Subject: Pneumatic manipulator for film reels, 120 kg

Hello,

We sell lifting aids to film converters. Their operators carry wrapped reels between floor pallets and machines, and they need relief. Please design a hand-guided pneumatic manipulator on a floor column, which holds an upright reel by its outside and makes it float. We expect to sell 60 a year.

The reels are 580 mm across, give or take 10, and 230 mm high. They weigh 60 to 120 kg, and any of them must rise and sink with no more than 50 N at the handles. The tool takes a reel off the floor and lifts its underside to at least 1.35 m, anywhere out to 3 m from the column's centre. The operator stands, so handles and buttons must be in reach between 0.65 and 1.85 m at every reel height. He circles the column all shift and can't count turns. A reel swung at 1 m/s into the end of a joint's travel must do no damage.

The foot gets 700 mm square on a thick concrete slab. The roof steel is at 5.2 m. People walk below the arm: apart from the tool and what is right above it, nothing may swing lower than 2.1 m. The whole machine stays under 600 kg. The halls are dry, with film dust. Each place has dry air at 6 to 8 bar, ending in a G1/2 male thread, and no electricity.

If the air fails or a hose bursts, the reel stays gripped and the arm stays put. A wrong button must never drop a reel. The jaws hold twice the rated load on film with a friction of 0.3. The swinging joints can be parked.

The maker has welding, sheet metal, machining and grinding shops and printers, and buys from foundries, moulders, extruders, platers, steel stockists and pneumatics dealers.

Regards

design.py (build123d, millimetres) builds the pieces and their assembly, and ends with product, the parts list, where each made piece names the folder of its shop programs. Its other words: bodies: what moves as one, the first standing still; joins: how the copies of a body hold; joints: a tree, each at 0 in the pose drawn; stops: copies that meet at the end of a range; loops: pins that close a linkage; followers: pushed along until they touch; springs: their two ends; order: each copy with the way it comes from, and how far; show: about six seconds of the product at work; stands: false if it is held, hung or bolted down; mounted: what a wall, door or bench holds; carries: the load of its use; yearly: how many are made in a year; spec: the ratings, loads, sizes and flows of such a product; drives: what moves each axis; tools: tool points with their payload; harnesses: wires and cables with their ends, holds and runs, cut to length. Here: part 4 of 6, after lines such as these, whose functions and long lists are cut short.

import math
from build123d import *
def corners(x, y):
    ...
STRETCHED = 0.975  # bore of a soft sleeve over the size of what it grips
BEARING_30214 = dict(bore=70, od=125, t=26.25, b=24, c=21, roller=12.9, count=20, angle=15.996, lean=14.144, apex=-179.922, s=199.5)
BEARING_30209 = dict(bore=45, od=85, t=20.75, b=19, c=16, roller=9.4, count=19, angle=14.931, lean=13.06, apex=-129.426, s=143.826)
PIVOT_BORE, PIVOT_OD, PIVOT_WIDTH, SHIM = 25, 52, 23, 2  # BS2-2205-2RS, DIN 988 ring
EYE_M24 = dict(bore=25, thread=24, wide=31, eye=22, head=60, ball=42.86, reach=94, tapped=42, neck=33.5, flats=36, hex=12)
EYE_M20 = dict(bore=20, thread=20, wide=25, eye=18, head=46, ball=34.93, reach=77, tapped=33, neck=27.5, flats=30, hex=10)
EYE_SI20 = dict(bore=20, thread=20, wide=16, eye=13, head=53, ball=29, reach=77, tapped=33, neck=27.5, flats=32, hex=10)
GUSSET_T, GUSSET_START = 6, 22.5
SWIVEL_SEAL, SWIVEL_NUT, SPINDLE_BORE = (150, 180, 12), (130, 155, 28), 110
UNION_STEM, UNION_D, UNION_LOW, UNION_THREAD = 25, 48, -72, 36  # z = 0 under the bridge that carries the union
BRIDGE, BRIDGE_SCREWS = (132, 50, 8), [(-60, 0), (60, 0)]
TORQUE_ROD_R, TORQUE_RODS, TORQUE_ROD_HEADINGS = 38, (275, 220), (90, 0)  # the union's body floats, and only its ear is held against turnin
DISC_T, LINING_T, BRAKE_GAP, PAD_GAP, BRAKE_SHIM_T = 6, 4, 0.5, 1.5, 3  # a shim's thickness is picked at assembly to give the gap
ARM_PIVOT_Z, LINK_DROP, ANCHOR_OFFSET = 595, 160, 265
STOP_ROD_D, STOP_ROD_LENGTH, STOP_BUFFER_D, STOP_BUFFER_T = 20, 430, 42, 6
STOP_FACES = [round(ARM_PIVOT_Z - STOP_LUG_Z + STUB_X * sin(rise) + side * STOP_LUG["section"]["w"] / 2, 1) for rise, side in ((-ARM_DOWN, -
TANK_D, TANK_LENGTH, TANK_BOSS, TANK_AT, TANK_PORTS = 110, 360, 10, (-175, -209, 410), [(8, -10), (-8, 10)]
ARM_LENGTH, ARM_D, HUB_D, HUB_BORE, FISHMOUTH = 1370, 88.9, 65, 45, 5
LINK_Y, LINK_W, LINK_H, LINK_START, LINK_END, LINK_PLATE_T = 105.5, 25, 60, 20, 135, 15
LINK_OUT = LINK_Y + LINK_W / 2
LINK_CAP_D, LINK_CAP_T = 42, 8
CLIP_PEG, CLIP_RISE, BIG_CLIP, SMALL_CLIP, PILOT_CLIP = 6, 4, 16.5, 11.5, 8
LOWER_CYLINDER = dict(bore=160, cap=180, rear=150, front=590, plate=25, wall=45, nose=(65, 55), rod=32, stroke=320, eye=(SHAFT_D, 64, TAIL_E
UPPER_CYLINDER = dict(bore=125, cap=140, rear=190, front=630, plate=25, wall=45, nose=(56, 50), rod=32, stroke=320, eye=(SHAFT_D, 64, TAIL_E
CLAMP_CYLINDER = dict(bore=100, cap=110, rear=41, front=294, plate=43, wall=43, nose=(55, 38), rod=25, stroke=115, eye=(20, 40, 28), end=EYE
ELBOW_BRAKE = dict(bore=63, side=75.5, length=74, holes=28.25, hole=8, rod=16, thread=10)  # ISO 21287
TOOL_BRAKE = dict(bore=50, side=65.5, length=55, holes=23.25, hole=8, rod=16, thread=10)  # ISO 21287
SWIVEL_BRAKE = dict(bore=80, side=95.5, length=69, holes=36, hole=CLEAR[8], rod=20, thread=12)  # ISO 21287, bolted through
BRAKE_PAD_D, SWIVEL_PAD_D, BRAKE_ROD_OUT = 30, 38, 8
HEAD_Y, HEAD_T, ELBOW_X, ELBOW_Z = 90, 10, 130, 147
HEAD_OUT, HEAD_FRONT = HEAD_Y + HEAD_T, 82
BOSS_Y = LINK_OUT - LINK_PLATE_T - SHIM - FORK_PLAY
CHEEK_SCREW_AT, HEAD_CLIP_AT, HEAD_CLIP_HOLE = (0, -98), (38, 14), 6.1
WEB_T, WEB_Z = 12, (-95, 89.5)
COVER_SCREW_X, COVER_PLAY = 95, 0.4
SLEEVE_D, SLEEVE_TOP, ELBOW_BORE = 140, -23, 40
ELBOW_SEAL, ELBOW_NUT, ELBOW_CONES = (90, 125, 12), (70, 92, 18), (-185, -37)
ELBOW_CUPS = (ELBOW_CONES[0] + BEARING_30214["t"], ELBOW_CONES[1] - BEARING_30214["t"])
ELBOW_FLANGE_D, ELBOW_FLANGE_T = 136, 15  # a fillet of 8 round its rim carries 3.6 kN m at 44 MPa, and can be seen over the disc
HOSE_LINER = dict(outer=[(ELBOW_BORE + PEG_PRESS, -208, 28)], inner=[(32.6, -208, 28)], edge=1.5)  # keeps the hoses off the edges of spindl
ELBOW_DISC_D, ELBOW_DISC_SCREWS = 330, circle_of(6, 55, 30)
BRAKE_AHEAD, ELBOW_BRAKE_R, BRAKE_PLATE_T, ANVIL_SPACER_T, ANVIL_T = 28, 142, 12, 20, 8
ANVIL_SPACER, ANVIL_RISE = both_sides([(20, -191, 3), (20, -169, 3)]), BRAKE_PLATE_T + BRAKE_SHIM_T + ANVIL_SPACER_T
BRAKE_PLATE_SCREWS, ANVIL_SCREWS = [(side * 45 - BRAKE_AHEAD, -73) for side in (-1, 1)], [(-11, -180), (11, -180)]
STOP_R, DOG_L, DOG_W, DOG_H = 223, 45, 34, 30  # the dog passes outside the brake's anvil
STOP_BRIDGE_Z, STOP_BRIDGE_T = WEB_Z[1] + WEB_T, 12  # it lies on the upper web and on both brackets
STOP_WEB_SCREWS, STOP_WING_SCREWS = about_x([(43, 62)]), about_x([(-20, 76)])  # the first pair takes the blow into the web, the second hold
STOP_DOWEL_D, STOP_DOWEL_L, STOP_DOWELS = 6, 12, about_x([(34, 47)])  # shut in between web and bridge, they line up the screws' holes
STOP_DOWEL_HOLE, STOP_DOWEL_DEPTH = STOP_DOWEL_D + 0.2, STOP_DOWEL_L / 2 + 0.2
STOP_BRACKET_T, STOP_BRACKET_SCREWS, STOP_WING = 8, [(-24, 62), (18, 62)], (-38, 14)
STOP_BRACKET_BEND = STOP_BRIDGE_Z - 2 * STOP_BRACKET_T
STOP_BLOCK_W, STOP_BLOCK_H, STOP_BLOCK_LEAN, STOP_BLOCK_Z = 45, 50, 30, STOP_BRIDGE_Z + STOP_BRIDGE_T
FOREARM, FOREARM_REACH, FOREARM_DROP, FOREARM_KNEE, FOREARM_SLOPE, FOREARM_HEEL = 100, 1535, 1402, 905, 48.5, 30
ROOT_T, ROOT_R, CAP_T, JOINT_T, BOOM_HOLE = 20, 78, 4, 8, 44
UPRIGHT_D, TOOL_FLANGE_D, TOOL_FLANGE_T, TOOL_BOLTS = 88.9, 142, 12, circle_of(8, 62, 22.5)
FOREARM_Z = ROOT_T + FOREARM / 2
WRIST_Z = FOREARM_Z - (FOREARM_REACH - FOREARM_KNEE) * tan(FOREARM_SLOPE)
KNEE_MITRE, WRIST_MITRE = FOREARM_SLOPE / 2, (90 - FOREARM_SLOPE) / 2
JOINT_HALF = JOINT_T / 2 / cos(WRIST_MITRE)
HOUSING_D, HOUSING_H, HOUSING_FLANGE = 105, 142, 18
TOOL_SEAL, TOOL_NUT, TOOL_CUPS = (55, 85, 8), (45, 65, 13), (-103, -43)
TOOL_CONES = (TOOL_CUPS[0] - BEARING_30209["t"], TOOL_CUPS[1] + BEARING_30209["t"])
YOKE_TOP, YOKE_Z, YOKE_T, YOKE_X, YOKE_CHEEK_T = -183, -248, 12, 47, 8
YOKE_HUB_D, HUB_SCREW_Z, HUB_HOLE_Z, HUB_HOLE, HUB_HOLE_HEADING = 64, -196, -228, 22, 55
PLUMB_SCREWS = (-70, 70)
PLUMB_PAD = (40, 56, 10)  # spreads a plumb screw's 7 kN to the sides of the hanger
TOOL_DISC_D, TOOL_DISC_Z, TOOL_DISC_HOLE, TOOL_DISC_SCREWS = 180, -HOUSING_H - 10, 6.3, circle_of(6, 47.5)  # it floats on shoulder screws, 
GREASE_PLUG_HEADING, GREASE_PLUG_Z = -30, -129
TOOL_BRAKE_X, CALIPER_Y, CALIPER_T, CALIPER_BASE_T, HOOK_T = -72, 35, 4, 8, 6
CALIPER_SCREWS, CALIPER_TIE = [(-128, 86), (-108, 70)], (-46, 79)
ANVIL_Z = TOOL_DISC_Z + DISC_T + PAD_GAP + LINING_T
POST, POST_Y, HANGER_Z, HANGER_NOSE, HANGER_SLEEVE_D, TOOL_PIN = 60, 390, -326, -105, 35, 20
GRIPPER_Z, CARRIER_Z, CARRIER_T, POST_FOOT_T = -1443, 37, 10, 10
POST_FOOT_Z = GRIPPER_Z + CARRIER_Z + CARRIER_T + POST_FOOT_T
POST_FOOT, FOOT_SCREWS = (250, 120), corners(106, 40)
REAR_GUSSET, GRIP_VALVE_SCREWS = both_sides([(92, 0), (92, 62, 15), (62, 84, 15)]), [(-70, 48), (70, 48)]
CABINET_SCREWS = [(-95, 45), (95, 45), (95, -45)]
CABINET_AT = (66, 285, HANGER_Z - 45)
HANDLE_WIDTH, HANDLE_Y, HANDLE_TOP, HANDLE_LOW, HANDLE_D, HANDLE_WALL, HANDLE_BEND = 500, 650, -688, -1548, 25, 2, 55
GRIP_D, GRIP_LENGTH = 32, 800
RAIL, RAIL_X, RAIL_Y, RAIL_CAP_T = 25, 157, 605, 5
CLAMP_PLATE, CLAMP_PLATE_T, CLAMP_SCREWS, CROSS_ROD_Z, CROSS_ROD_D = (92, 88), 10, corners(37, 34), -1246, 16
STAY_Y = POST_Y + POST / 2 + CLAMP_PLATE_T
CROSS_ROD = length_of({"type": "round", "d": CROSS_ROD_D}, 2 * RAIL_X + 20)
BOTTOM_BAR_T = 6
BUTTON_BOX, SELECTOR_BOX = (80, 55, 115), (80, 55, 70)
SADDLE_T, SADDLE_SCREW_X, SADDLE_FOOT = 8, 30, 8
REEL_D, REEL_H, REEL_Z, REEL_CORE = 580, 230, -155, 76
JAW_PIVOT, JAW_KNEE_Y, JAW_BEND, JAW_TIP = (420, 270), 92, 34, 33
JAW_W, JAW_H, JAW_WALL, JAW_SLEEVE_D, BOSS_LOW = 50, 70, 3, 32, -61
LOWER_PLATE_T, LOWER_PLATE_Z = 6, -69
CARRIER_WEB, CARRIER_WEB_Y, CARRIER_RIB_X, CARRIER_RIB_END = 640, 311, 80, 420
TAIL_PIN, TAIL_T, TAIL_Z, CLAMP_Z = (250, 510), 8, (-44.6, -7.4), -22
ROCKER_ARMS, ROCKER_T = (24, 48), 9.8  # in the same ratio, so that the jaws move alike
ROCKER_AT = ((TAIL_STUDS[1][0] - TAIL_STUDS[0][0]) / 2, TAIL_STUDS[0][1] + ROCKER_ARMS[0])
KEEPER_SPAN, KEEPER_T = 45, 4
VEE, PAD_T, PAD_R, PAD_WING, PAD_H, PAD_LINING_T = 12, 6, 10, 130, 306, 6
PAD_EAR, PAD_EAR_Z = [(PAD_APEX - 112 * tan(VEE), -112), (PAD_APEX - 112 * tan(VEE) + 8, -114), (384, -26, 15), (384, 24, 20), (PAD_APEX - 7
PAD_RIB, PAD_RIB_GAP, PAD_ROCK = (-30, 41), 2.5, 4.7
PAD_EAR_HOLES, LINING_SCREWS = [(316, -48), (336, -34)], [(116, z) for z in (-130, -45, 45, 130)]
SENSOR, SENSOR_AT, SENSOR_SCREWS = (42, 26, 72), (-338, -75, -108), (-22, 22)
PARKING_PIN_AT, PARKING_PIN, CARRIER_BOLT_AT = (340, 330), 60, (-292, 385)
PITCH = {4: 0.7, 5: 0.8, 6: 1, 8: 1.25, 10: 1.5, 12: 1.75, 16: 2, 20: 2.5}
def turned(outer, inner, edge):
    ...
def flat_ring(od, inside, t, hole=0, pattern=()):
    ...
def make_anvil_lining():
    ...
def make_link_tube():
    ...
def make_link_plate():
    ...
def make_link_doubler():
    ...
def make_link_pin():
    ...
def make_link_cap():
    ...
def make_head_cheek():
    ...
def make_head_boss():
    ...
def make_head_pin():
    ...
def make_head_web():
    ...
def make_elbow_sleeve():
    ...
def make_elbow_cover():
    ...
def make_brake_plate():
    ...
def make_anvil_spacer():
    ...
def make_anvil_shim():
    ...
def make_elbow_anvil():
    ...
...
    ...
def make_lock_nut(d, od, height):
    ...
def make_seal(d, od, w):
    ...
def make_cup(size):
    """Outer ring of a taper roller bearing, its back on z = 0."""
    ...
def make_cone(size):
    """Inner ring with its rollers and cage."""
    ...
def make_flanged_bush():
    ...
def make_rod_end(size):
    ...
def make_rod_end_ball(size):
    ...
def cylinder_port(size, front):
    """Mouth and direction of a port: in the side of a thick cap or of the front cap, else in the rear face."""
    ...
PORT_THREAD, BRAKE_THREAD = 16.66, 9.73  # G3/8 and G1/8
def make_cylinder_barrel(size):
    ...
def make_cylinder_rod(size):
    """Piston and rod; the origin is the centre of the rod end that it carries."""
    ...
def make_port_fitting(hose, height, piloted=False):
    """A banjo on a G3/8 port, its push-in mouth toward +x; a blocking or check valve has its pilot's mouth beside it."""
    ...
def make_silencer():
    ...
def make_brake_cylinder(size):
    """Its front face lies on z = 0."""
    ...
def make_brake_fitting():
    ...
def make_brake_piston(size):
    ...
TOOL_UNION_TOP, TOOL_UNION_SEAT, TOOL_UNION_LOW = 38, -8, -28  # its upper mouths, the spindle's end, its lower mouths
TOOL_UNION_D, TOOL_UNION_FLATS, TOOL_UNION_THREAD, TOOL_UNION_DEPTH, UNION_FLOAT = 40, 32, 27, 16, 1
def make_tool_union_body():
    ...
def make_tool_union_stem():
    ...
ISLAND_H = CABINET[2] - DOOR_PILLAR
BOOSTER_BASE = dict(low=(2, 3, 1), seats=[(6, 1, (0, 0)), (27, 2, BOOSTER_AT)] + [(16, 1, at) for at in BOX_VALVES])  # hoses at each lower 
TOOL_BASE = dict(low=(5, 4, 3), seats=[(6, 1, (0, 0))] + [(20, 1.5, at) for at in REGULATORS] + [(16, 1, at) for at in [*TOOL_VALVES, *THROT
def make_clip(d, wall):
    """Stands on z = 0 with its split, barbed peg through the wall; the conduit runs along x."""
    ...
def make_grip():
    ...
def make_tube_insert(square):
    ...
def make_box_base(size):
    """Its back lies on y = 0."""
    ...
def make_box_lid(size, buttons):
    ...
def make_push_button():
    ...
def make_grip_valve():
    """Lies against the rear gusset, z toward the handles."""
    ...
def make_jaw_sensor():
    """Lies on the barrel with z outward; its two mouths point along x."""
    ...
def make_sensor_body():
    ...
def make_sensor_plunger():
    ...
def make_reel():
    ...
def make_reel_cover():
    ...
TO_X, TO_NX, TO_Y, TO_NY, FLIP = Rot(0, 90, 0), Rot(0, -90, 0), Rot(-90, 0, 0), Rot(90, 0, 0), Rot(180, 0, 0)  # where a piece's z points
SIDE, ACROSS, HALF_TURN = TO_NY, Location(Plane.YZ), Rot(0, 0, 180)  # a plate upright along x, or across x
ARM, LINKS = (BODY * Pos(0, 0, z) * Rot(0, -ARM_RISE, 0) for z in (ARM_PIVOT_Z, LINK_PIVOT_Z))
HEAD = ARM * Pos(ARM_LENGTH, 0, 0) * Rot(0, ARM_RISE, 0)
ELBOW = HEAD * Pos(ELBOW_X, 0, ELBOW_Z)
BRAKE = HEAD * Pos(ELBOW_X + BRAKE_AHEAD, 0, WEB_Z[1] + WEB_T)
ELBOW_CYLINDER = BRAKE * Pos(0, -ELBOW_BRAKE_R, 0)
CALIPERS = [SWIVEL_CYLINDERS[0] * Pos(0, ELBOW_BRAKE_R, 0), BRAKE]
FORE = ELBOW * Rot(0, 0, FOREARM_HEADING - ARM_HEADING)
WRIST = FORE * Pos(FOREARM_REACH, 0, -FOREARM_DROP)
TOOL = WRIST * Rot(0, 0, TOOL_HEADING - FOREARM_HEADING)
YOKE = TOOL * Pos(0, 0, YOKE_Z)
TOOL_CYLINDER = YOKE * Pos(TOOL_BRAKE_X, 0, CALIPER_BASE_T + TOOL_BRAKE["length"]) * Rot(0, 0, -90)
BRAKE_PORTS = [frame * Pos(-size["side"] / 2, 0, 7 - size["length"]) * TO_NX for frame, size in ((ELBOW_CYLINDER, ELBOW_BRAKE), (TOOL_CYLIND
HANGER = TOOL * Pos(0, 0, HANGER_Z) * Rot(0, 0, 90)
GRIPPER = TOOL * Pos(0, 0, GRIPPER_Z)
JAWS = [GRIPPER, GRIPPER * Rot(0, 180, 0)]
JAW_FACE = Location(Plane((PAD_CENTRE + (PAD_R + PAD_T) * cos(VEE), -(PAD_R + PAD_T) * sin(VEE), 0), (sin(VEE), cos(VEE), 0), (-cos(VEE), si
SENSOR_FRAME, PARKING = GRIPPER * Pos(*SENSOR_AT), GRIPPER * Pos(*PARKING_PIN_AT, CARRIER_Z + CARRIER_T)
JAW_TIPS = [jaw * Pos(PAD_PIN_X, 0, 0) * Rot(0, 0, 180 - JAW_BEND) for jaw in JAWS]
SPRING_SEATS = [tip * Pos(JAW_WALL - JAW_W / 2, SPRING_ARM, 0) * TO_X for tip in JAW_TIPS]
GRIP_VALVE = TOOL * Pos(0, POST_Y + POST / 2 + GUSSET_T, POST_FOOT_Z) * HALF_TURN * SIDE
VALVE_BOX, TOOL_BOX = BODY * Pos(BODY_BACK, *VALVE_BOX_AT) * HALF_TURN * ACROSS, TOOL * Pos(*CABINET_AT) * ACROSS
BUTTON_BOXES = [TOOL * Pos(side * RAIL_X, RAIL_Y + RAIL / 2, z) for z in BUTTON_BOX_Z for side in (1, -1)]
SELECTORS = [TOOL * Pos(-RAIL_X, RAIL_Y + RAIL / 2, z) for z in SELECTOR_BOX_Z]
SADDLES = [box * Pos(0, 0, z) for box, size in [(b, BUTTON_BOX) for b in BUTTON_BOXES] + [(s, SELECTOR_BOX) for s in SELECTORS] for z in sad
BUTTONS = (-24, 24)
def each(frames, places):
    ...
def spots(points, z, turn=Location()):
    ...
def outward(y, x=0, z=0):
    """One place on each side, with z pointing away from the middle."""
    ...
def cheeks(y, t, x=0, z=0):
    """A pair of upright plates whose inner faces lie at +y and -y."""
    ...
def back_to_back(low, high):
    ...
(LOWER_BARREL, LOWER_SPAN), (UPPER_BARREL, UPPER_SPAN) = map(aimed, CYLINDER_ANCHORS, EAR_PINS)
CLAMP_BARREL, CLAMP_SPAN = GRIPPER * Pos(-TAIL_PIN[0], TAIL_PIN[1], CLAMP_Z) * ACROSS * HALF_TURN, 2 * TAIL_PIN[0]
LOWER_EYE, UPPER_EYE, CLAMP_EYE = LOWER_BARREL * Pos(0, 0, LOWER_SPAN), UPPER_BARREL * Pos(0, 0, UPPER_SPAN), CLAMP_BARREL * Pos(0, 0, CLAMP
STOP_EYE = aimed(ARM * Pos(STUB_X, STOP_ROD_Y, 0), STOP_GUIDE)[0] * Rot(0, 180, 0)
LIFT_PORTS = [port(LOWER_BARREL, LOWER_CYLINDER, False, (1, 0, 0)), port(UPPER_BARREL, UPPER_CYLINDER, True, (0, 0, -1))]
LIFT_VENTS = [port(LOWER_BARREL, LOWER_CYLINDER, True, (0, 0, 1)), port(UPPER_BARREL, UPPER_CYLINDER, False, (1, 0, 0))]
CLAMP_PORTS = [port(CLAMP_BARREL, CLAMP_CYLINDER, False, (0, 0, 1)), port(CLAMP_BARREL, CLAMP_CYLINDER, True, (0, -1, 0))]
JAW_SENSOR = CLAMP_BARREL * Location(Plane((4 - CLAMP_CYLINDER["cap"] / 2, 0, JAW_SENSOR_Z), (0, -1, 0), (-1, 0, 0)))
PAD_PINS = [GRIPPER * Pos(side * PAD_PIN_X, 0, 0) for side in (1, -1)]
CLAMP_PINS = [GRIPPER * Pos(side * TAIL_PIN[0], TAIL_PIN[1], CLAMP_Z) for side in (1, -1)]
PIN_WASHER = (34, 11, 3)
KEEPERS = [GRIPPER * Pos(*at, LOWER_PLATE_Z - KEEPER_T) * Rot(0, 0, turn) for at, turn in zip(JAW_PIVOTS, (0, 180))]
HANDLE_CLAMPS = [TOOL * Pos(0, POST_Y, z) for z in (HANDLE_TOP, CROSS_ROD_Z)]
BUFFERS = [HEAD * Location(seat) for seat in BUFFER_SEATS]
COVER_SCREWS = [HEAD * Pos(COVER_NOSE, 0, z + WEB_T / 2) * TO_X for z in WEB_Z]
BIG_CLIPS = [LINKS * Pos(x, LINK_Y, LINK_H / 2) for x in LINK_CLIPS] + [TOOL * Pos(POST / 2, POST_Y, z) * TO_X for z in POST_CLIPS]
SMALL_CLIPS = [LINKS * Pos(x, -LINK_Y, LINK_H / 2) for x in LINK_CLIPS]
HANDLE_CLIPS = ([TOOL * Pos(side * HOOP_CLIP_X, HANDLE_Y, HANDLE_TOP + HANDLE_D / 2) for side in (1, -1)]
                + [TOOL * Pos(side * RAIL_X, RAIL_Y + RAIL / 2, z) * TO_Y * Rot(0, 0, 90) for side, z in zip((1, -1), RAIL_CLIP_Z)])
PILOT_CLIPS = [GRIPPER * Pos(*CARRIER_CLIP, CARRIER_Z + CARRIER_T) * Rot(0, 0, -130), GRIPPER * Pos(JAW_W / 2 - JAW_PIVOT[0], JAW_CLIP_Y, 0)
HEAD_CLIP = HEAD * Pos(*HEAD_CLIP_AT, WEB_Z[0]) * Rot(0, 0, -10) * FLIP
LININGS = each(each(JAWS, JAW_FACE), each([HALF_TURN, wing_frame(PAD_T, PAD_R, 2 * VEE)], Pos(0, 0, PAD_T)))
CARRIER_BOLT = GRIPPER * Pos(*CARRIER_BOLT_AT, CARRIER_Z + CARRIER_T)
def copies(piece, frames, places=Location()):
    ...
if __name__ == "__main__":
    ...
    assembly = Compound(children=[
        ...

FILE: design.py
        *copies(make_flanged_lock_nut(), each(STOP_EYE, back_to_back(-STOP_FACES[1], -STOP_FACES[0])), Pos(0, 0, STOP_BUFFER_T)),  # Stop nut
        *copies(flat_ring(STOP_BUFFER_D, STRETCHED * STOP_ROD_D, STOP_BUFFER_T), STOP_EYE, back_to_back(-STOP_FACES[1], -STOP_FACES[0])),  # Stop buffer
        *copies(make_link_tube(), LINKS, [Pos(LINK_START, side * LINK_Y, 0) * TO_X for side in (1, -1)]),  # Link tube
        *copies(make_link_plate(), LINKS, cheeks(LINK_OUT - LINK_PLATE_T, LINK_PLATE_T, ARM_LENGTH)),  # Link plate
        *copies(make_link_doubler(), LINKS, cheeks(LINK_OUT - LINK_W, LINK_W - LINK_PLATE_T, ARM_LENGTH)),  # Link doubler
        LINKS * Pos(ARM_LENGTH, 0, 0) * TO_Y * make_link_pin(),  # Link pin
        *copies(make_link_cap(), LINKS, outward(LINK_OUT, ARM_LENGTH)),  # Link cap
        *copies(make_countersunk_screw(10, 25), LINKS, outward(LINK_OUT + LINK_CAP_T, ARM_LENGTH)),  # Link cap screw
        *copies(make_clip(BIG_CLIP, 3), BIG_CLIPS),  # Conduit clip
        *copies(make_clip(SMALL_CLIP, 3), SMALL_CLIPS),  # Hose clip
        *copies(make_clip(SMALL_CLIP, HANDLE_WALL + 0.5), HANDLE_CLIPS),  # Handle clip
        PILOT_CLIPS[0] * make_clip(PILOT_CLIP, CARRIER_T),  # Carrier clip
        PILOT_CLIPS[1] * make_clip(PILOT_CLIP, JAW_WALL),  # Jaw clip
        LOWER_BARREL * make_cylinder_barrel(LOWER_CYLINDER),  # Lower cylinder
        LOWER_EYE * make_cylinder_rod(LOWER_CYLINDER),  # Lower cylinder rod
        UPPER_BARREL * make_cylinder_barrel(UPPER_CYLINDER),  # Upper cylinder
        UPPER_EYE * make_cylinder_rod(UPPER_CYLINDER),  # Upper cylinder rod
        *copies(make_rod_end(EYE_M24), [LOWER_EYE, UPPER_EYE]),  # Lift rod end
        *copies(make_rod_end_ball(EYE_M24), [LOWER_EYE, UPPER_EYE]),  # Lift rod end ball
        *copies(make_port_fitting(12, 34, True), LIFT_PORTS),  # Blocking valve
        *copies(make_silencer(), LIFT_VENTS),  # Silencer

        *copies(make_head_cheek(), HEAD, cheeks(HEAD_Y, HEAD_T)),  # Head cheek
        *copies(make_head_web(), HEAD, [Pos(0, 0, z) for z in WEB_Z]),  # Head web
        *copies(make_head_boss(), HEAD, outward(BOSS_Y, 0, -LINK_DROP)),  # Head boss
        HEAD * TO_Y * make_head_pin(),  # Head pin
        *copies(make_button_screw(6, 10), HEAD, outward(HEAD_OUT, *CHEEK_SCREW_AT)),  # Cheek screw
        HEAD_CLIP * make_clip(BIG_CLIP, WEB_T),  # Head clip
        ELBOW * make_elbow_sleeve(),  # Elbow sleeve
        *copies(make_cup(BEARING_30214), ELBOW, back_to_back(*ELBOW_CUPS)),  # Elbow bearing cup
        *copies(make_cone(BEARING_30214), ELBOW, back_to_back(*ELBOW_CUPS)),  # Elbow bearing cone
        ELBOW * Pos(0, 0, SLEEVE_TOP) * FLIP * make_seal(*ELBOW_SEAL),  # Elbow seal
        ELBOW * Pos(0, 0, ELBOW_CONES[0]) * FLIP * make_lock_nut(*ELBOW_NUT),  # Elbow lock nut
        HEAD * make_elbow_cover(),  # Elbow cover
        *copies(make_button_screw(6, 12), COVER_SCREWS, Pos(0, 0, 1.6)),  # Cover screw
        *copies(flat_ring(12, 6.4, 1.6), COVER_SCREWS),  # Cover washer
        *copies(make_cap_screw(6, 20), HEAD, outward(HEAD_OUT, COVER_SCREW_X, WEB_Z[0] + WEB_T / 2)),  # Cover side screw
        HEAD * Location(Plane((0, HEAD_OUT + STOP_BRACKET_T, STOP_BRACKET_BEND), (0, 0, 1), (0, -1, 0))) * make_left_stop_bracket(),  # Left stop bracket
        HEAD * Location(Plane((0, -HEAD_OUT - STOP_BRACKET_T, STOP_BRACKET_BEND), (0, 0, 1), (0, 1, 0))) * make_right_stop_bracket(),  # Right stop bracket
        *copies(make_cap_screw(8, 16), HEAD, [place for x, z in STOP_BRACKET_SCREWS for place in outward(HEAD_OUT + STOP_BRACKET_T, x, z)]),  # Stop bracket screw
        *copies(make_stop_dowel(), HEAD, spots(STOP_DOWELS, STOP_BRIDGE_Z - STOP_DOWEL_DEPTH)),  # Stop dowel
        HEAD * Pos(0, 0, STOP_BRIDGE_Z) * make_stop_bridge(),  # Stop bridge
        *copies(make_countersunk_screw(12, 25), HEAD, spots(STOP_WEB_SCREWS, STOP_BLOCK_Z)),  # Stop web screw
        *copies(make_cap_screw(8, 20), HEAD, spots(STOP_WING_SCREWS, STOP_BLOCK_Z)),  # Stop wing screw
        HEAD * make_stop_block(),  # Stop block
        *copies(make_buffer_peg(), BUFFERS),  # Buffer peg
        *copies(make_elbow_buffer(), BUFFERS),  # Elbow buffer
        BRAKE * make_brake_plate(),  # Brake plate
        *copies(make_cap_screw(8, 20), BRAKE, spots(BRAKE_PLATE_SCREWS, BRAKE_PLATE_T)),  # Brake screw
        *copies(make_cap_screw(8, 20), ELBOW_CYLINDER, spots(corners(ELBOW_BRAKE["holes"], ELBOW_BRAKE["holes"]), BRAKE_PLATE_T)),  # Brake screw
        ELBOW_CYLINDER * make_brake_cylinder(ELBOW_BRAKE),  # Elbow brake cylinder
        ELBOW_CYLINDER * make_brake_piston(ELBOW_BRAKE),  # Elbow brake piston
        ELBOW_CYLINDER * Pos(0, 0, BRAKE_ROD_OUT) * make_elbow_brake_pad(),  # Elbow brake pad
        ELBOW_CYLINDER * Pos(0, 0, BRAKE_ROD_OUT + ELBOW_PAD_H) * make_pad_lining(),  # Pad lining
        *copies(make_anvil_shim(), CALIPERS, Pos(0, 0, BRAKE_PLATE_T)),  # Anvil shim
        *copies(make_anvil_spacer(), CALIPERS, Pos(0, 0, BRAKE_PLATE_T + BRAKE_SHIM_T)),  # Anvil spacer
        CALIPERS[0] * Pos(0, 0, ANVIL_RISE) * make_elbow_anvil(),  # Column anvil
        BRAKE * Pos(0, 0, ANVIL_RISE) * make_elbow_anvil(),  # Elbow anvil
        ELBOW_CYLINDER * Pos(0, 0, ANVIL_RISE - LINING_T) * make_anvil_lining(),  # Anvil lining
        *copies(make_countersunk_screw(8, 40), CALIPERS, spots(ANVIL_SCREWS, ANVIL_RISE + ANVIL_T)),  # Anvil screw

        FORE * make_elbow_spindle(),  # Elbow spindle
        FORE * make_forearm_root(),  # Forearm root
        FORE * Pos(STOP_R, -DOG_W / 2, -DOG_H / 2) * TO_Y * make_stop_dog(),  # Stop dog
        FORE * turned(**HOSE_LINER),  # Hose liner
        FORE * Pos(0, 0, -ELBOW_FLANGE_T) * FLIP * make_elbow_disc(),  # Elbow disc
        *copies(make_countersunk_screw(6, 20), FORE, spots(ELBOW_DISC_SCREWS, -ELBOW_FLANGE_T - DISC_T, FLIP)),  # Elbow disc screw
        FORE * Pos(-FOREARM_HEEL, 0, FOREARM_Z) * TO_X * make_forearm_boom(),  # Forearm boom
        FORE * Pos(-FOREARM_HEEL, 0, FOREARM_Z) * TO_NX * make_forearm_cap(),  # Forearm cap
        FORE * Pos(FOREARM_KNEE, 0, FOREARM_Z) * Rot(0, 90 + FOREARM_SLOPE, 0) * make_forearm_brace(),  # Forearm brace
        FORE * Pos(FOREARM_REACH, 0, WRIST_Z) * Rot(0, 180 - WRIST_MITRE, 0) * Pos(0, 0, -JOINT_T / 2) * make_forearm_joint_plate(),  # Forearm joint plate
        FORE * Pos(FOREARM_REACH, 0, WRIST_Z - JOINT_HALF) * Rot(0, 180, 0) * make_forearm_upright(),  # Forearm upright
        WRIST * make_forearm_flange(),  # Forearm flange
        WRIST * make_tool_union_body(),  # Tool union body
        TOOL * make_tool_union_stem(),  # Tool union stem
        WRIST * make_tool_housing(),  # Tool housing
        WRIST * Rot(0, 0, GREASE_PLUG_HEADING) * Pos(HOUSING_D / 2, 0, GREASE_PLUG_Z) * TO_X * make_threaded_rod(6, 8, 3),  # Grease plug
        *copies(make_hex_bolt(8, 45), WRIST, spots(TOOL_BOLTS, TOOL_FLANGE_T)),  # Tool bolt
        *copies(make_nut(8, True), WRIST, spots(TOOL_BOLTS, -HOUSING_FLANGE, FLIP)),  # Tool nut
        *copies(make_cup(BEARING_30209), WRIST, back_to_back(*TOOL_CUPS)),  # Tool bearing cup
        *copies(make_cone(BEARING_30209), WRIST, back_to_back(*TOOL_CUPS)),  # Tool bearing cone
        WRIST * Pos(0, 0, -HOUSING_H) * make_seal(*TOOL_SEAL),  # Tool seal
        WRIST * Pos(0, 0, TOOL_DISC_Z) * make_tool_disc(),  # Tool disc
        *copies(make_shoulder_screw(6), WRIST, spots(TOOL_DISC_SCREWS, TOOL_DISC_Z, FLIP)),  # Tool disc screw
        TOOL * make_tool_spindle(),  # Tool spindle
        TOOL * Pos(0, 0, TOOL_CONES[1]) * make_lock_nut(*TOOL_NUT),  # Tool lock nut
        TOOL * make_yoke_hub(),  # Yoke hub
        TOOL * Pos(0, -YOKE_HUB_D / 2, HUB_SCREW_Z) * TO_NY * make_cap_screw(8, 16),  # Hub lock screw
        YOKE * Pos(0, 0, -YOKE_T) * make_yoke_plate(),  # Yoke plate
        *copies(make_yoke_cheek(), HANGER, cheeks(YOKE_X, YOKE_CHEEK_T)),  # Yoke cheek
        HANGER * TO_Y * make_yoke_pin(),  # Yoke pin
        *copies(make_plumb_pad(), HANGER, [Pos(y, 0, POST / 2) for y in PLUMB_SCREWS]),  # Plumb pad
        *copies(make_threaded_rod(12, 60, 6), HANGER, [Pos(y, 0, POST / 2 + PLUMB_PAD[2] + 60) for y in PLUMB_SCREWS]),  # Plumb screw
        *copies(make_nut(12), YOKE, [Pos(0, y, -YOKE_T) * FLIP for y in PLUMB_SCREWS]),  # Plumb nut
        YOKE * Pos(TOOL_BRAKE_X, 0, 0) * make_caliper_base(),  # Caliper base
        *copies(make_caliper_cheek(), YOKE, cheeks(CALIPER_Y, CALIPER_T)),  # Caliper cheek
        *copies(make_caliper_hook(), YOKE, cheeks(CALIPER_Y - HOOK_T, HOOK_T)),  # Caliper hook
        *copies(make_cap_screw(5, 10), YOKE, [place for x, z in CALIPER_SCREWS for place in outward(CALIPER_Y + CALIPER_T, x, z)]),  # Hook screw
        YOKE * Pos(CALIPER_TIE[0], 0, CALIPER_TIE[1]) * TO_Y * make_caliper_tie(),  # Caliper tie
        *copies(make_cap_screw(5, 10), YOKE, outward(CALIPER_Y + CALIPER_T, *CALIPER_TIE)),  # Tie screw
        TOOL * Pos(TOOL_BRAKE_X - 6, 0, ANVIL_Z) * make_tool_anvil(),  # Tool anvil
        TOOL * Pos(TOOL_BRAKE_X, 0, ANVIL_Z - LINING_T) * make_anvil_lining(),  # Anvil lining
        TOOL_CYLINDER * make_brake_cylinder(TOOL_BRAKE),  # Tool brake cylinder
        TOOL_CYLINDER * make_brake_piston(TOOL_BRAKE),  # Tool brake piston
        TOOL_CYLINDER * Pos(0, 0, BRAKE_ROD_OUT) * make_tool_brake_pad(),  # Tool brake pad
        TOOL_CYLINDER * Pos(0, 0, BRAKE_ROD_OUT + TOOL_PAD_H) * make_pad_lining(),  # Pad lining
        *copies(make_brake_fitting(), BRAKE_PORTS),  # Brake fitting
        *copies(make_cap_screw(8, 35), YOKE, spots(TOOL_BRAKE_SCREWS, -YOKE_T, FLIP)),  # Caliper screw

        HANGER * Pos(HANGER_NOSE, 0, 0) * TO_X * make_hanger_tube(),  # Hanger tube
        HANGER * Pos(HANGER_NOSE, 0, 0) * TO_NX * make_hanger_cap(),  # Hanger cap
        HANGER * TO_Y * make_hanger_sleeve(),  # Hanger sleeve
        HANGER * Pos(POST_Y, 0, 0) * Rot(0, 180, 0) * make_post_tube(),  # Post tube
        TOOL * Pos(0, POST_Y, POST_FOOT_Z - POST_FOOT_T) * make_post_foot(),  # Post foot
        TOOL * Pos(0, POST_Y - POST / 2, POST_FOOT_Z) * SIDE * make_front_gusset(),  # Front gusset
        TOOL * Pos(0, POST_Y + POST / 2 + GUSSET_T, POST_FOOT_Z) * SIDE * make_rear_gusset(),  # Rear gusset
        *copies(make_cabinet_boss(), TOOL_BOX, spots(CABINET_SCREWS, POST / 2 - CABINET_AT[0])),  # Cabinet boss
        *copies(make_cap_screw(10, 20), TOOL * Pos(0, POST_Y, 0), spots(FOOT_SCREWS, POST_FOOT_Z)),  # Foot screw
        GRIP_VALVE * make_grip_valve(),  # Grip valve
        *copies(make_button_screw(10, 20), GRIP_VALVE, spots(GRIP_VALVE_SCREWS, -GUSSET_T - 2, FLIP)),  # Grip valve screw
        *copies(flat_ring(20, 10.5, 2), GRIP_VALVE, spots(GRIP_VALVE_SCREWS, -GUSSET_T, FLIP)),  # Grip valve washer
        TOOL * Pos(0, HANDLE_Y, HANDLE_LOW) * make_handle_hoop(),  # Handle hoop
        *copies(make_handle_rail(), TOOL, spots(BAR_SCREWS[2:], HANDLE_LOW)),  # Handle rail
        *copies(make_rail_cap(), TOOL, spots(BAR_SCREWS[2:], HANDLE_TOP - RAIL_CAP_T / 2)),  # Rail cap
        TOOL * Pos(0, STAY_Y, HANDLE_TOP) * TO_Y * make_upper_stay(),  # Upper stay
        TOOL * Pos(0, STAY_Y, CROSS_ROD_Z) * TO_Y * make_lower_stay(),  # Lower stay
        TOOL * Pos(-CROSS_ROD["length"] / 2, RAIL_Y - (RAIL + CROSS_ROD_D) / 2, CROSS_ROD_Z) * TO_X * make_cross_rod(),  # Cross rod
        *copies(make_stay_plate(), HANDLE_CLAMPS, Pos(0, POST / 2, 0) * TO_Y),  # Stay plate
        *copies(make_clamp_plate(), HANDLE_CLAMPS, Pos(0, -POST / 2, 0) * TO_NY),  # Clamp plate
        *copies(make_cap_screw(8, 80), each(HANDLE_CLAMPS, Pos(0, -POST / 2, 0) * TO_NY), spots(CLAMP_SCREWS, CLAMP_PLATE_T)),  # Clamp screw
        *copies(make_grip(), TOOL, spots(BAR_SCREWS[:2], HANDLE_TOP - HANDLE_BEND - GRIP_LENGTH)),  # Grip
        *copies(make_tube_insert(False), TOOL, spots(BAR_SCREWS[:2], HANDLE_LOW)),  # Hoop insert
        *copies(make_tube_insert(True), TOOL, spots(BAR_SCREWS[2:], HANDLE_LOW)),  # Rail insert
        TOOL * Pos(0, 0, HANDLE_LOW - BOTTOM_BAR_T) * make_bottom_bar(),  # Bottom bar

        *copies(make_cap_screw(8, 20), TOOL, spots(BAR_SCREWS, HANDLE_LOW - BOTTOM_BAR_T, FLIP)),  # Bottom bar screw
        *copies(make_box_base(BUTTON_BOX), BUTTON_BOXES),  # Button box
        *copies(make_box_lid(BUTTON_BOX, BUTTONS), BUTTON_BOXES),  # Button box lid
        *copies(make_box_base(SELECTOR_BOX), SELECTORS),  # Selector box
        *copies(make_box_lid(SELECTOR_BOX, (0,)), SELECTORS),  # Selector box lid
        *copies(make_push_button(), BUTTON_BOXES, [Pos(0, BUTTON_BOX[1], z) * TO_Y for z in BUTTONS]),  # Push button
        *copies(make_push_button(), SELECTORS, Pos(0, SELECTOR_BOX[1], 0) * TO_Y),  # Brake button
        *copies(make_box_saddle(), SADDLES, Pos(0, 0, -SADDLE_T / 2)),  # Box saddle
        *copies(make_cap_screw(4, 16), SADDLES, [Pos(side * SADDLE_SCREW_X, -SADDLE_FOOT, 0) * TO_NY for side in (1, -1)]),  # Saddle screw

        GRIPPER * Pos(0, 0, CARRIER_Z) * make_carrier_plate(),  # Carrier plate
        PARKING * Pos(0, 0, PARKING_PIN - CARRIER_T) * make_threaded_rod(8, PARKING_PIN),  # Parking pin
        PARKING * flat_ring(*PIN_WASHER),  # Parking washer
        PARKING * Pos(0, 0, PIN_WASHER[2]) * make_nut(8),  # Parking nut
        CARRIER_BOLT * Pos(0, 0, 20) * make_hex_bolt(8, 30),  # Carrier bolt
        CARRIER_BOLT * make_nut(8),  # Carrier nut
        GRIPPER * Pos(0, 0, LOWER_PLATE_Z) * make_carrier_lower_plate(),  # Carrier lower plate
        GRIPPER * Pos(0, CARRIER_WEB_Y, 0) * SIDE * make_carrier_web(),  # Carrier web
        GRIPPER * Pos(CARRIER_RIB_X, 0, 0) * ACROSS * make_carrier_rib(),  # Carrier rib
        GRIPPER * Pos(-CARRIER_RIB_X - LOWER_PLATE_T, 0, 0) * ACROSS * make_carrier_strut(),  # Carrier strut
        GRIPPER * Pos(*ROCKER_AT) * make_rocker_post(),  # Rocker post
        GRIPPER * Pos(*ROCKER_AT, TAIL_Z[0]) * make_rocker(),  # Rocker
        *copies(make_centring_link(), GRIPPER, spots([ROCKER_PINS[0], TAIL_PINS[1]], TAIL_Z[0] - ROCKER_T - 0.1)),  # Centring link
        *copies(make_shoulder_screw(10), GRIPPER, spots([ROCKER_AT], TAIL_Z[0] - 0.2, FLIP) + spots(ROCKER_PINS + TAIL_PINS, TAIL_Z[0] - ROCKER_T - 0.2, FLIP)),  # Shoulder screw
        *copies(make_jaw_boss(), GRIPPER, spots(JAW_PIVOTS, BOSS_LOW)),  # Jaw boss
        *copies(make_jaw_arm(), JAWS, Pos(JAW_PIVOT[0], JAW_PIVOT[1] - JAW_W / 2, 0) * TO_NY),  # Jaw arm
        *copies(make_jaw_finger(), JAWS, Pos(JAW_PIVOT[0], JAW_KNEE_Y, 0) * Rot(0, 0, -JAW_BEND) * TO_NY),  # Jaw finger
        *copies(make_jaw_sleeve(), PAD_PINS),  # Jaw sleeve
        *copies(make_jaw_tail(), [jaw * Pos(*JAW_PIVOT, side * (z + TAIL_T / 2) - TAIL_T / 2) for jaw, side in zip(JAWS, (1, -1)) for z in TAIL_Z]),  # Jaw tail
        *copies(make_flanged_bush(), each(each(GRIPPER, spots(JAW_PIVOTS, 0)), back_to_back(BOSS_LOW, JAW_H / 2)) + each(PAD_PINS, back_to_back(-JAW_H / 2, JAW_H / 2))),  # Jaw bush
        *copies(make_jaw_pin(), GRIPPER, spots(JAW_PIVOTS, (CARRIER_Z + CARRIER_T + LOWER_PLATE_Z) / 2)),  # Jaw pin
        *copies(make_keeper_plate(), KEEPERS),  # Keeper plate
        *copies(make_button_screw(10, 20), KEEPERS, FLIP),  # Pin screw
        *copies(make_cap_screw(6, 10), KEEPERS, Pos(-KEEPER_SPAN, 0, 0) * FLIP),  # Keeper screw
        CLAMP_BARREL * make_cylinder_barrel(CLAMP_CYLINDER),  # Clamp cylinder
        CLAMP_EYE * make_cylinder_rod(CLAMP_CYLINDER),  # Clamp cylinder rod
        CLAMP_EYE * make_rod_end(EYE_M20),  # Clamp rod end
        CLAMP_EYE * make_rod_end_ball(EYE_M20),  # Clamp rod end ball
        *copies(flat_ring(28, 20.1, SHIM), CLAMP_EYE, outward(EYE_M20["wide"] / 2)),  # Clamp shim
        CLAMP_PORTS[0] * make_port_fitting(6, 26, True),  # Clamp check valve
        CLAMP_PORTS[1] * make_port_fitting(6, 26),  # Clamp fitting
        JAW_SENSOR * make_jaw_sensor(),  # Jaw sensor
        *copies(make_clamp_pin(), CLAMP_PINS),  # Clamp pin
        *copies(make_jaw_plate(), JAWS, JAW_FACE),  # Jaw plate
        *copies(make_jaw_lining(), LININGS),  # Jaw lining
        *copies(make_countersunk_screw(4, 12), LININGS, spots(LINING_SCREWS, PAD_LINING_T)),  # Lining screw
        *copies(make_jaw_bracket(), JAWS, [Pos(0, 0, PAD_EAR_Z), Pos(0, 0, -PAD_EAR_Z - PAD_T)]),  # Jaw bracket
        *copies(make_jaw_bracket_rib(), JAW_TIPS, Pos(JAW_W / 2 + PAD_RIB_GAP, 0, 0) * ACROSS),  # Jaw bracket rib
        *copies(make_plate_spring(), SPRING_SEATS),  # Plate spring
        *copies(make_threaded_rod(5, 12, 2.5), SPRING_SEATS, Pos(0, 0, -JAW_WALL) * FLIP),  # Spring peg
        *copies(make_pad_pin(), PAD_PINS),  # Pad pin
        SENSOR_FRAME * Pos(0, SENSOR[1] / 2 + KEEPER_T, 0) * SIDE * make_sensor_tab(),  # Sensor tab
        SENSOR_FRAME * make_sensor_body(),  # Plunger valve
        SENSOR_FRAME * Pos(-11, 0, -SENSOR[2] / 2) * make_sensor_plunger(),  # Plunger
        *copies(make_cap_screw(4, 30), SENSOR_FRAME, [Pos(0, -SENSOR[1] / 2, z) * TO_NY for z in SENSOR_SCREWS]),  # Plunger valve screw
        GRIPPER * Pos(0, 0, REEL_Z) * make_reel(),  # Reel
        GRIPPER * Pos(0, 0, REEL_Z + REEL_H) * make_reel_cover(),  # Reel cover
    ])


# ================================================================ pieces
ORANGE, BLUE, GREY, ZINC = "#f8690f paint", "#5d6f96 paint", "#d9dad6 paint", "zinc steel"
S355, S235, SHEET, PIN_STEEL = "structural steel S355", "mild steel S235", "steel DC01", "alloy steel 42CrMo4"
SHARED_FOLDERS = {"Column flange": "flange_ring", "Body flange": "flange_ring", "Column anvil": "elbow_anvil", "Valve box": "cabinet", "Valve box door": "cabinet_door"}


def made(material, finish, names):
    return {name: {"folder": SHARED_FOLDERS.get(name, name.lower().replace(" ", "_")), "material": material, "finish": finish} for name in names.split(", ")}


def standard(sold_as, names):
    return {name: {"bought": sold_as, "finish": ZINC} for name in names.split(", ")}


def unit(sold_as, material, finish, grams, *threads):
    return {"bought": sold_as, "material": material, "finish": finish, "grams": grams, **({"threads": list(threads)} if threads else {})}


def thread(male, d, pitch, at, toward, length):
    return {"male": male, "d": d, "pitch": pitch, "from": list(at), "to": list(Vector(at) + Vector(toward) * length)}


UP, DOWN, ORIGIN = (0, 0, 1), (0, 0, -1), (0, 0, 0)


def bearing(name, sold_as, grams):
    return {f"{name} bearing {ring}": unit(sold_as, "bearing steel 100Cr6", "ground steel", g) for ring, g in grams.items()}


def taper_bearing(name, number, grams):
    """Cup and cone come apart, and are fitted one by one."""
    return {f"{name} bearing {ring}": unit(f"{ring} of taper roller bearing {number}", "bearing steel 100Cr6", "ground steel", g) for ring, g in grams.items()}


def sub_base(sold_as, size, grams):
    return unit(sold_as, "aluminium", "aluminium", grams, *[thread(False, d, pitch, (*at, ISLAND_H), DOWN, 14) for d, pitch, at in size["seats"]])


def rod_end(name, sold_as, size, pitch, grams):
    return {name: unit(sold_as, "steel", ZINC, grams[0], thread(False, size["thread"], pitch, (0, 0, -size["reach"]), UP, size["tapped"])), f"{name} ball": unit(sold_as, "bearing steel", "chrome", grams[1])}


def air_cylinder(name, sold_as, size, pitch, grams):
    ports = [thread(False, PORT_THREAD, 1.337, at, -Vector(out), 11) for at, out in (cylinder_port(size, front) for front in (False, True))]
    end = size["end"]
    return {name: unit(sold_as, "aluminium", "anodised aluminium", grams[0], *ports),
            f"{name} rod": unit(sold_as, "chromed steel C45", "chrome", grams[1], thread(True, end["thread"], pitch, (0, 0, -end["reach"]), UP, end["tapped"] - 3))}


def brake_cylinder(name, sold_as, size, grams):
    tapped_ends = [thread(False, 8, 1.25, (x, y, z), toward, 16) for x, y in corners(size["holes"], size["holes"]) for z, toward in ((0, DOWN), (-size["length"], UP)) if size["hole"] in PITCH]
    return {f"{name} brake cylinder": unit(sold_as, "aluminium", "aluminium", grams[0], *tapped_ends, thread(False, BRAKE_THREAD, 0.907, (-size["side"] / 2, 0, 7 - size["length"]), (1, 0, 0), 7)),
            f"{name} brake piston": unit(sold_as, "stainless steel", "stainless steel", grams[1], thread(False, size["thread"], PITCH[size["thread"]], (0, 0, BRAKE_ROD_OUT), DOWN, 16))}


def lock_nut(sold_as, size, pitch, grams):
    return unit(sold_as, "steel", "blackened steel", grams, thread(False, size[0], pitch, ORIGIN, UP, size[2]))


UNION, TOOL_UNION = "rotary air union, one passage, 12 mm hose, 10 bar", "rotary air union, three passages, 10 bar"
TWIN_UNION = "rotary air union, two passages, 12 and 6 mm hose, 10 bar"
CLAMP = "air cylinder 100 x 115 with rear eye and pneumatic end-position sensor, 5500 N at 7 bar"
STEM_MALE, CARTRIDGE_MALE = thread(True, UNION_THREAD, 1.5, ORIGIN, UP, BRIDGE[2]), thread(True, 16, 1, ORIGIN, DOWN, 12)
BUTTON_STATION, BRAKE_STATION = "pneumatic station with two push buttons", "pneumatic station with one latching button"
LIMIT_VALVE = "3/2 plunger limit valve with spring return, 4 mm hose"
PORT_MALE = thread(True, PORT_THREAD, 1.337, ORIGIN, DOWN, 9)

PIECES = {
    **made(S355, BLUE, "Base plate, Column tube, Inlet pad, Base gusset, Column flange, Column drum, Disc ring, Column spindle, Offset foot, Offset root plate, Offset root rib, Offset root web, Offset tube, Offset end plate, Offset top plate, Offset nose rib, Lifting pad, Lifting eye"),
    **made(S355, ORANGE, "Body drum, Body flange, Drum cover, Body spindle, Body floor, Body deck, Body brake plate, Body cheek, Service cheek, Window backing, Body rib, Back plate, Top tie, Stop lug, Lug backing, Trim lug"),
    **made(S355, ORANGE, "Arm tube, Rear hub, Front hub, Hub wing, Arm ear, Link tube, Link plate, Link doubler, Link cap, Head cheek, Head web, Head boss, Elbow sleeve"),
    **made(S355, ORANGE, "Elbow spindle, Forearm root, Stop dog, Forearm boom, Forearm cap, Forearm brace, Forearm joint plate, Forearm upright, Forearm flange"),
    **made(S355, ORANGE, "Yoke hub, Yoke plate, Yoke cheek, Hanger tube, Hanger cap, Hanger sleeve, Plumb pad, Post tube, Post foot, Front gusset, Rear gusset, Cabinet boss, Cross rod"),
    **made(S235, ORANGE, "Handle hoop, Handle rail, Rail cap, Upper stay, Lower stay, Stay plate, Clamp plate, Bottom bar"),
    **made(S355, ZINC, "Column disc, Union bridge, Column brake plate, Column anvil, Swivel brake pad, Pivot strap, Shaft plate, Shaft spacer, Ear spacer, Brake plate, Anvil shim, Anvil spacer, Elbow anvil, Elbow brake pad, Elbow disc, Buffer peg"),
    **made(S355, ZINC, "Tool disc, Caliper base, Caliper cheek, Caliper hook, Tool anvil, Tool brake pad"),
    **made("aluminium 6061-T6", "anodised aluminium", "Tool housing"),
    **made(S355, ZINC, "Carrier plate, Carrier lower plate, Carrier web, Carrier rib, Carrier strut, Rocker post, Rocker, Centring link, Jaw boss, Jaw arm, Jaw finger, Jaw sleeve, Jaw tail, Keeper plate"),
    **made(S355, ZINC, "Left stop bracket, Right stop bracket"),  # the forming grade S355MC, which bends on one thickness
    **made(S235, ZINC, "Jaw plate, Jaw bracket, Jaw bracket rib, Sensor tab"),
    **made(PIN_STEEL, ZINC, "Body pin, Head pin, Link pin, Ear pin, Cross shaft, Yoke pin, Jaw pin, Clamp pin, Pad pin, Tool spindle"),
    **made(PIN_STEEL, ORANGE, "Stop stub"),
    **made(SHEET, ORANGE, "Cabinet, Cabinet door"),
    **made(SHEET, GREY, "Valve box, Valve box door"),
    **made("stainless steel 304", "stainless steel", "Plate spring"),
    **made("PETG", "#232326 plastic", "Elbow cover"),
    **made("acetal (POM)", "black plastic", "Box saddle"),
    **made("rubber NBR", "#8a6444 rubber", "Jaw lining"),
    **made("rubber NBR", "black rubber", "Anvil lining, Pad lining, Swivel pad lining"),  # rubber-bonded friction sheet
    **made(S355, ZINC, "Stop bridge, Stop block"),
    **made("rubber PU", "#b9ad94 rubber", "Elbow buffer"),  # cast polyurethane spring rod, 90 Shore A

    **standard("ISO4762 M4x16", "Saddle screw"),
    **standard("ISO4762 M4x30 thread lock", "Plunger valve screw"),
    **standard("ISO4762 M5x10 thread lock", "Hook screw, Tie screw"),
    **standard("ISO4762 M5x16", "Bridge screw"),
    **standard("ISO4762 M6x12", "Drum cover screw"),
    **standard("ISO4762 M6x16", "Column disc screw"),
    **standard("ISO4762 M6x20", "Cover side screw"),
    **standard("ISO4762 M6x50", "Inlet screw"),
    **standard("ISO4762 M6x10 thread lock", "Keeper screw"),
    **standard("ISO4762 M8x16 thread lock", "Hub lock screw"),
    **standard("ISO4762 M8x16", "Shaft plate screw, Stop bracket screw"),
    **standard("ISO4762 M8x20", "Strap screw, Cabinet screw, Brake screw, Bottom bar screw, Stop wing screw"),
    **standard("ISO4762 M8x35", "Caliper screw"),
    **standard("ISO4762 M8x80", "Clamp screw, Swivel brake screw"),
    **standard("ISO4762 M10x20", "Foot screw, Floor screw"),
    **standard("ISO4762 M10x25", "Eye screw"),
    **standard("ISO4762 M10x35", "Column brake screw"),
    **standard("ISO7380 M5x10", "Wall screw"),
    **standard("ISO7380 M6x10 thread lock", "Cheek screw"),
    **standard("ISO10642 M4x12 thread lock", "Lining screw"),
    **standard("ISO10642 M10x25 thread lock", "Link cap screw"),
    **standard("ISO10642 M12x25 thread lock", "Stop web screw"),
    **standard("ISO2338 6x12", "Stop dowel"),
    **standard("ISO4026 M6x8 thread lock", "Grease plug"),
    **standard("ISO4026 M16x25", "Jack screw"),
    **standard("ISO4017 M8x30", "Carrier bolt"),
    **standard("ISO7380 M6x12", "Filter screw, Tank screw, Cover screw"),
    **standard("ISO7380 M10x20 thread lock", "Pin screw, Stop rod screw, Grip valve screw"),
    **standard("ISO10642 M6x20 thread lock", "Elbow disc screw"),
    **standard("ISO10642 M8x40", "Anvil screw"),
    **standard("ISO4026 M5x12 thread lock", "Spring peg"),
    **standard("ISO4026 M12x30", "Trim screw"),
    **standard("ISO4026 M12x60", "Plumb screw"),
    **standard("ISO4017 M8x45", "Tool bolt"),
    **standard("ISO4017 M16x60", "Flange bolt"),
    **standard("ISO7040 M5", "Wall nut"),
    **standard("ISO7040 M8", "Tool nut, Torque rod nut"),
    **standard("ISO7040 M16", "Flange nut"),
    **standard("ISO4032 M8", "Parking nut, Carrier nut"),
    **standard("ISO4032 M12", "Plumb nut"),
    **standard("ISO4032 M20", "Anchor nut"),
    **standard("ISO7089 M6", "Cover washer"),
    **standard("ISO7089 M10", "Grip valve washer"),
    **standard("ISO7089 M20", "Anchor washer"),
    **standard(f"ROD M8x{PARKING_PIN}", "Parking pin"),
    **standard("ROD M20x60", "Anchor stud"),  # resin anchors, 170 deep in the floor; only what stands above it is drawn
    **standard(f"ROD M8x{TORQUE_RODS[0]}", "Column torque rod"),
    **standard(f"ROD M8x{TORQUE_RODS[1]}", "Body torque rod"),
    "Stop rod": unit(f"threaded rod DIN 976 M20 x 1.5 x {STOP_ROD_LENGTH}, class 8.8", "steel", ZINC, 950, thread(True, STOP_ROD_D, 1.5, ORIGIN, DOWN, STOP_ROD_LENGTH)),
    "Rod end nut": unit("thin nut ISO 8675 M20 x 1.5", "steel", ZINC, 36, thread(False, STOP_ROD_D, 1.5, ORIGIN, UP, 10)),
    "Stop buffer": unit("buffer washer 42 x 20 x 6 of fabric-laminated rubber, 69 MPa", "rubber", "#b9b4a6 rubber", 8),
    "Caliper tie": unit("hexagon standoff M5 x 70, female at both ends", "steel", ZINC, 27, *[thread(False, 5, 0.8, (0, 0, side * CALIPER_Y), (0, 0, -side), 10) for side in (-1, 1)]),
    **{name: unit("washer DIN 440 R 11 x 34 x 3", "steel", ZINC, 19) for name in ("Pin washer", "Parking washer", "Stop rod washer", "Floor washer")},
    "Pivot shim": unit("support ring DIN 988 25 x 35 x 2", "spring steel", "ground steel", 7),
    "Clamp shim": unit("support ring DIN 988 20 x 28 x 2", "spring steel", "ground steel", 5),
    "Shoulder screw": unit("shoulder screw ISO 7379 10 x 10, M8, thread lock", "steel", "blackened steel", 20, thread(True, 8, 1.25, (0, 0, -SHOULDER), DOWN, 13)),
    "Tool disc screw": unit("shoulder screw ISO 7379 6 x 10, M5, thread lock", "steel", "blackened steel", 6, thread(True, 5, 0.8, (0, 0, -SHOULDER), DOWN, 9.5)),
    "Stop nut": unit("flanged lock nut DIN 6926 M20 x 1.5", "steel", ZINC, 100, thread(False, STOP_ROD_D, 1.5, ORIGIN, UP, 23.5)),
    "Valve box nut": unit("hexagon weld nut DIN 929 M8", "steel", ORANGE, 5, thread(False, 8, 1.25, ORIGIN, UP, 6.5)),
    **taper_bearing("Swivel", "32926, 130 x 180 x 32", {"cup": 850, "cone": 1550}),
    **taper_bearing("Elbow", "30214, 70 x 125 x 26.25", {"cup": 412, "cone": 838}),
    **taper_bearing("Tool", "30209, 45 x 85 x 20.75", {"cup": 158, "cone": 322}),
    **bearing("Pivot", "sealed spherical roller bearing BS2-2205-2RS, 25 x 52 x 23", {"outer ring": 155, "inner ring": 65}),
    "Swivel seal": unit("rotary shaft seal 150 x 180 x 12, type A, nbr", "rubber", "black rubber", 190),
    "Elbow seal": unit("rotary shaft seal 90 x 125 x 12, type A, nbr", "rubber", "black rubber", 130),
    "Tool seal": unit("rotary shaft seal 55 x 85 x 8, type A, nbr", "rubber", "black rubber", 55),
    "Swivel lock nut": lock_nut("bearing lock nut KMFE 26 L, M130 x 2, with a locking screw in its face", SWIVEL_NUT, 2, 1100),
    "Elbow lock nut": lock_nut("bearing lock nut KMFE 14, M70 x 2, with a locking screw in its face", ELBOW_NUT, 2, 250),
    "Tool lock nut": lock_nut("bearing lock nut KMFE 9, M45 x 1.5, with a locking screw in its face", TOOL_NUT, 1.5, 120),
    "Jaw bush": unit("flanged composite bush 20 x 23 x 21.5, flange 30", "mild steel strip with sintered bronze and PTFE lining", "tin-plated steel", 20),
    **rod_end("Lift rod end", "female rod end M24 x 2, right-hand, bore 25, 68 kN", EYE_M24, 2, (581, 169)),
    **rod_end("Clamp rod end", "female rod end M20 x 1.5, right-hand, bore 20, 42.5 kN", EYE_M20, 1.5, (286, 94)),
    **rod_end("Stop rod end", "female rod end SI 20 ES, M20 x 1.5 right-hand, bore 20, 57 kN", EYE_SI20, 1.5, (305, 35)),
    **air_cylinder("Lower cylinder", "low-friction air cylinder 160 x 320 with end cushions and PTFE-bushed rear eye, 14070 N at 7 bar", LOWER_CYLINDER, 2, (10500, 5200)),
    **air_cylinder("Upper cylinder", "low-friction air cylinder 125 x 320 with end cushions and PTFE-bushed rear eye, pulls 8030 N at 7 bar", UPPER_CYLINDER, 2, (7500, 4400)),
    **air_cylinder("Clamp cylinder", CLAMP, CLAMP_CYLINDER, 1.5, (4100, 1450)),
    "Jaw sensor": unit(CLAMP, "PA6", "black plastic", 20),
    **brake_cylinder("Elbow", "compact air cylinder 63 x 25, spring return, 2180 N at 7 bar", ELBOW_BRAKE, (807, 98)),
    **brake_cylinder("Tool", "compact air cylinder 50 x 10, spring return, 1370 N at 7 bar", TOOL_BRAKE, (470, 75)),
    **brake_cylinder("Swivel", "compact air cylinder 80 x 15, spring return, 3520 N at 7 bar", SWIVEL_BRAKE, (1100, 190)),
    "Blocking valve": unit("pilot-operated blocking fitting G3/8, 12 mm hose, 4 mm pilot", "brass", "nickel", 110, PORT_MALE),
    "Clamp check valve": unit("pilot-operated check fitting G3/8, 6 mm hose, 4 mm pilot", "brass", "nickel", 90, PORT_MALE),
    "Clamp fitting": unit("banjo flow control G3/8, 6 mm hose", "brass", "nickel", 60, PORT_MALE),
    "Brake fitting": unit("round push-in fitting G1/8 with hexagon socket, 6 mm hose", "brass", "nickel", 12, thread(True, BRAKE_THREAD, 0.907, ORIGIN, DOWN, 5)),
    "Silencer": unit("sintered silencer G3/8", "brass", "brass", 20, PORT_MALE),
    "Rotary union body": unit(UNION, "aluminium", "aluminium", 260),
    "Rotary union stem": unit(UNION, "steel", "ground steel", 280, STEM_MALE),
    "Twin union body": unit(TWIN_UNION, "aluminium", "aluminium", 260),
    "Twin union stem": unit(TWIN_UNION, "steel", "ground steel", 350, STEM_MALE),
    "Tool union body": unit(TOOL_UNION, "aluminium", "aluminium", 130),
    "Tool union stem": unit(TOOL_UNION, "steel", "ground steel", 300, thread(True, TOOL_UNION_THREAD, 2, (0, 0, TOOL_UNION_SEAT), DOWN, 12)),
    "Inlet valve": unit("lockable shut-off and exhaust valve G1/2, 10 bar", "aluminium", "aluminium", 350, thread(False, 20.96, 1.814, (12, -48, 30), (0, 1, 0), 14)),
    "Filter regulator": unit("filter regulator G1/2 with gauge, 10 bar", "aluminium", "aluminium", 750, thread(False, 24, 1.5, (0, -36, 28), DOWN, 12)),
    "Filter knob": unit("filter regulator G1/2 with gauge, 10 bar", "PA6", "black plastic", 80, thread(True, 24, 1.5, (0, -36, 28), DOWN, 10)),
    "Air tank": unit("air tank 3 litres, 11 bar, with feet, inlet check valve and drain", "steel", ORANGE, 2600, thread(False, PORT_THREAD, 1.337, (0, 0, TANK_LENGTH / 2 + TANK_BOSS), DOWN, 11)),
    "Safety valve": unit("spring-loaded safety relief valve G3/8, set to 9 bar", "brass", "brass", 75, PORT_MALE),
    "Manifold": sub_base("sub-base ported for the balance and grip circuit, twelve cartridges, with multi-tube connectors, 10 bar", TOOL_BASE, 2400),
    "Booster manifold": sub_base("sub-base ported for the lift and brake circuit, a booster and four cartridges, with multi-tube connectors, 10 bar", BOOSTER_BASE, 2400),
    "Flow amplifier": unit("air-piloted relieving volume booster, cartridge M27 x 2, 10 bar", "aluminium", "dark grey paint", 650, thread(True, 27, 2, ORIGIN, DOWN, 12)),
    "Throttle": unit("needle throttle with check, cartridge M16 x 1, 10 bar", "brass", "nickel", 40, CARTRIDGE_MALE),
    "Pilot reservoir": unit("screw-in pilot volume 70 cm3, M16 x 1, 10 bar", "aluminium", "aluminium", 70, CARTRIDGE_MALE),
    "Regulator": unit("precision air regulator, cartridge M20 x 1.5, 10 bar", "aluminium", "dark grey paint", 140, thread(True, 20, 1.5, ORIGIN, DOWN, 12)),
    "Logic valve": unit("air-piloted 3/2 valve, cartridge M16 x 1, 10 bar", "aluminium", "#3a62a8 paint", 50, CARTRIDGE_MALE),
    **{name: unit(f"plug-in elbow connector 20 mm, {hoses}", "PA6", "black plastic", 25) for name, hoses in (("Trunk elbow", "three separate ways"), ("Lift elbow", "two separate ways"), ("Cabinet elbow", "one way"))},
    "Blanking plug": unit("blind rubber grommet 20 x 1.5", "rubber", "#f8690f rubber", 2),
    "Drum grommet": unit("open rubber grommet 40 x 34 x 3", "rubber", "black rubber", 6),
    "Hose liner": unit("liner pipe 40 x 3.7 x 236, ends chamfered", "HDPE", "black plastic", 95),
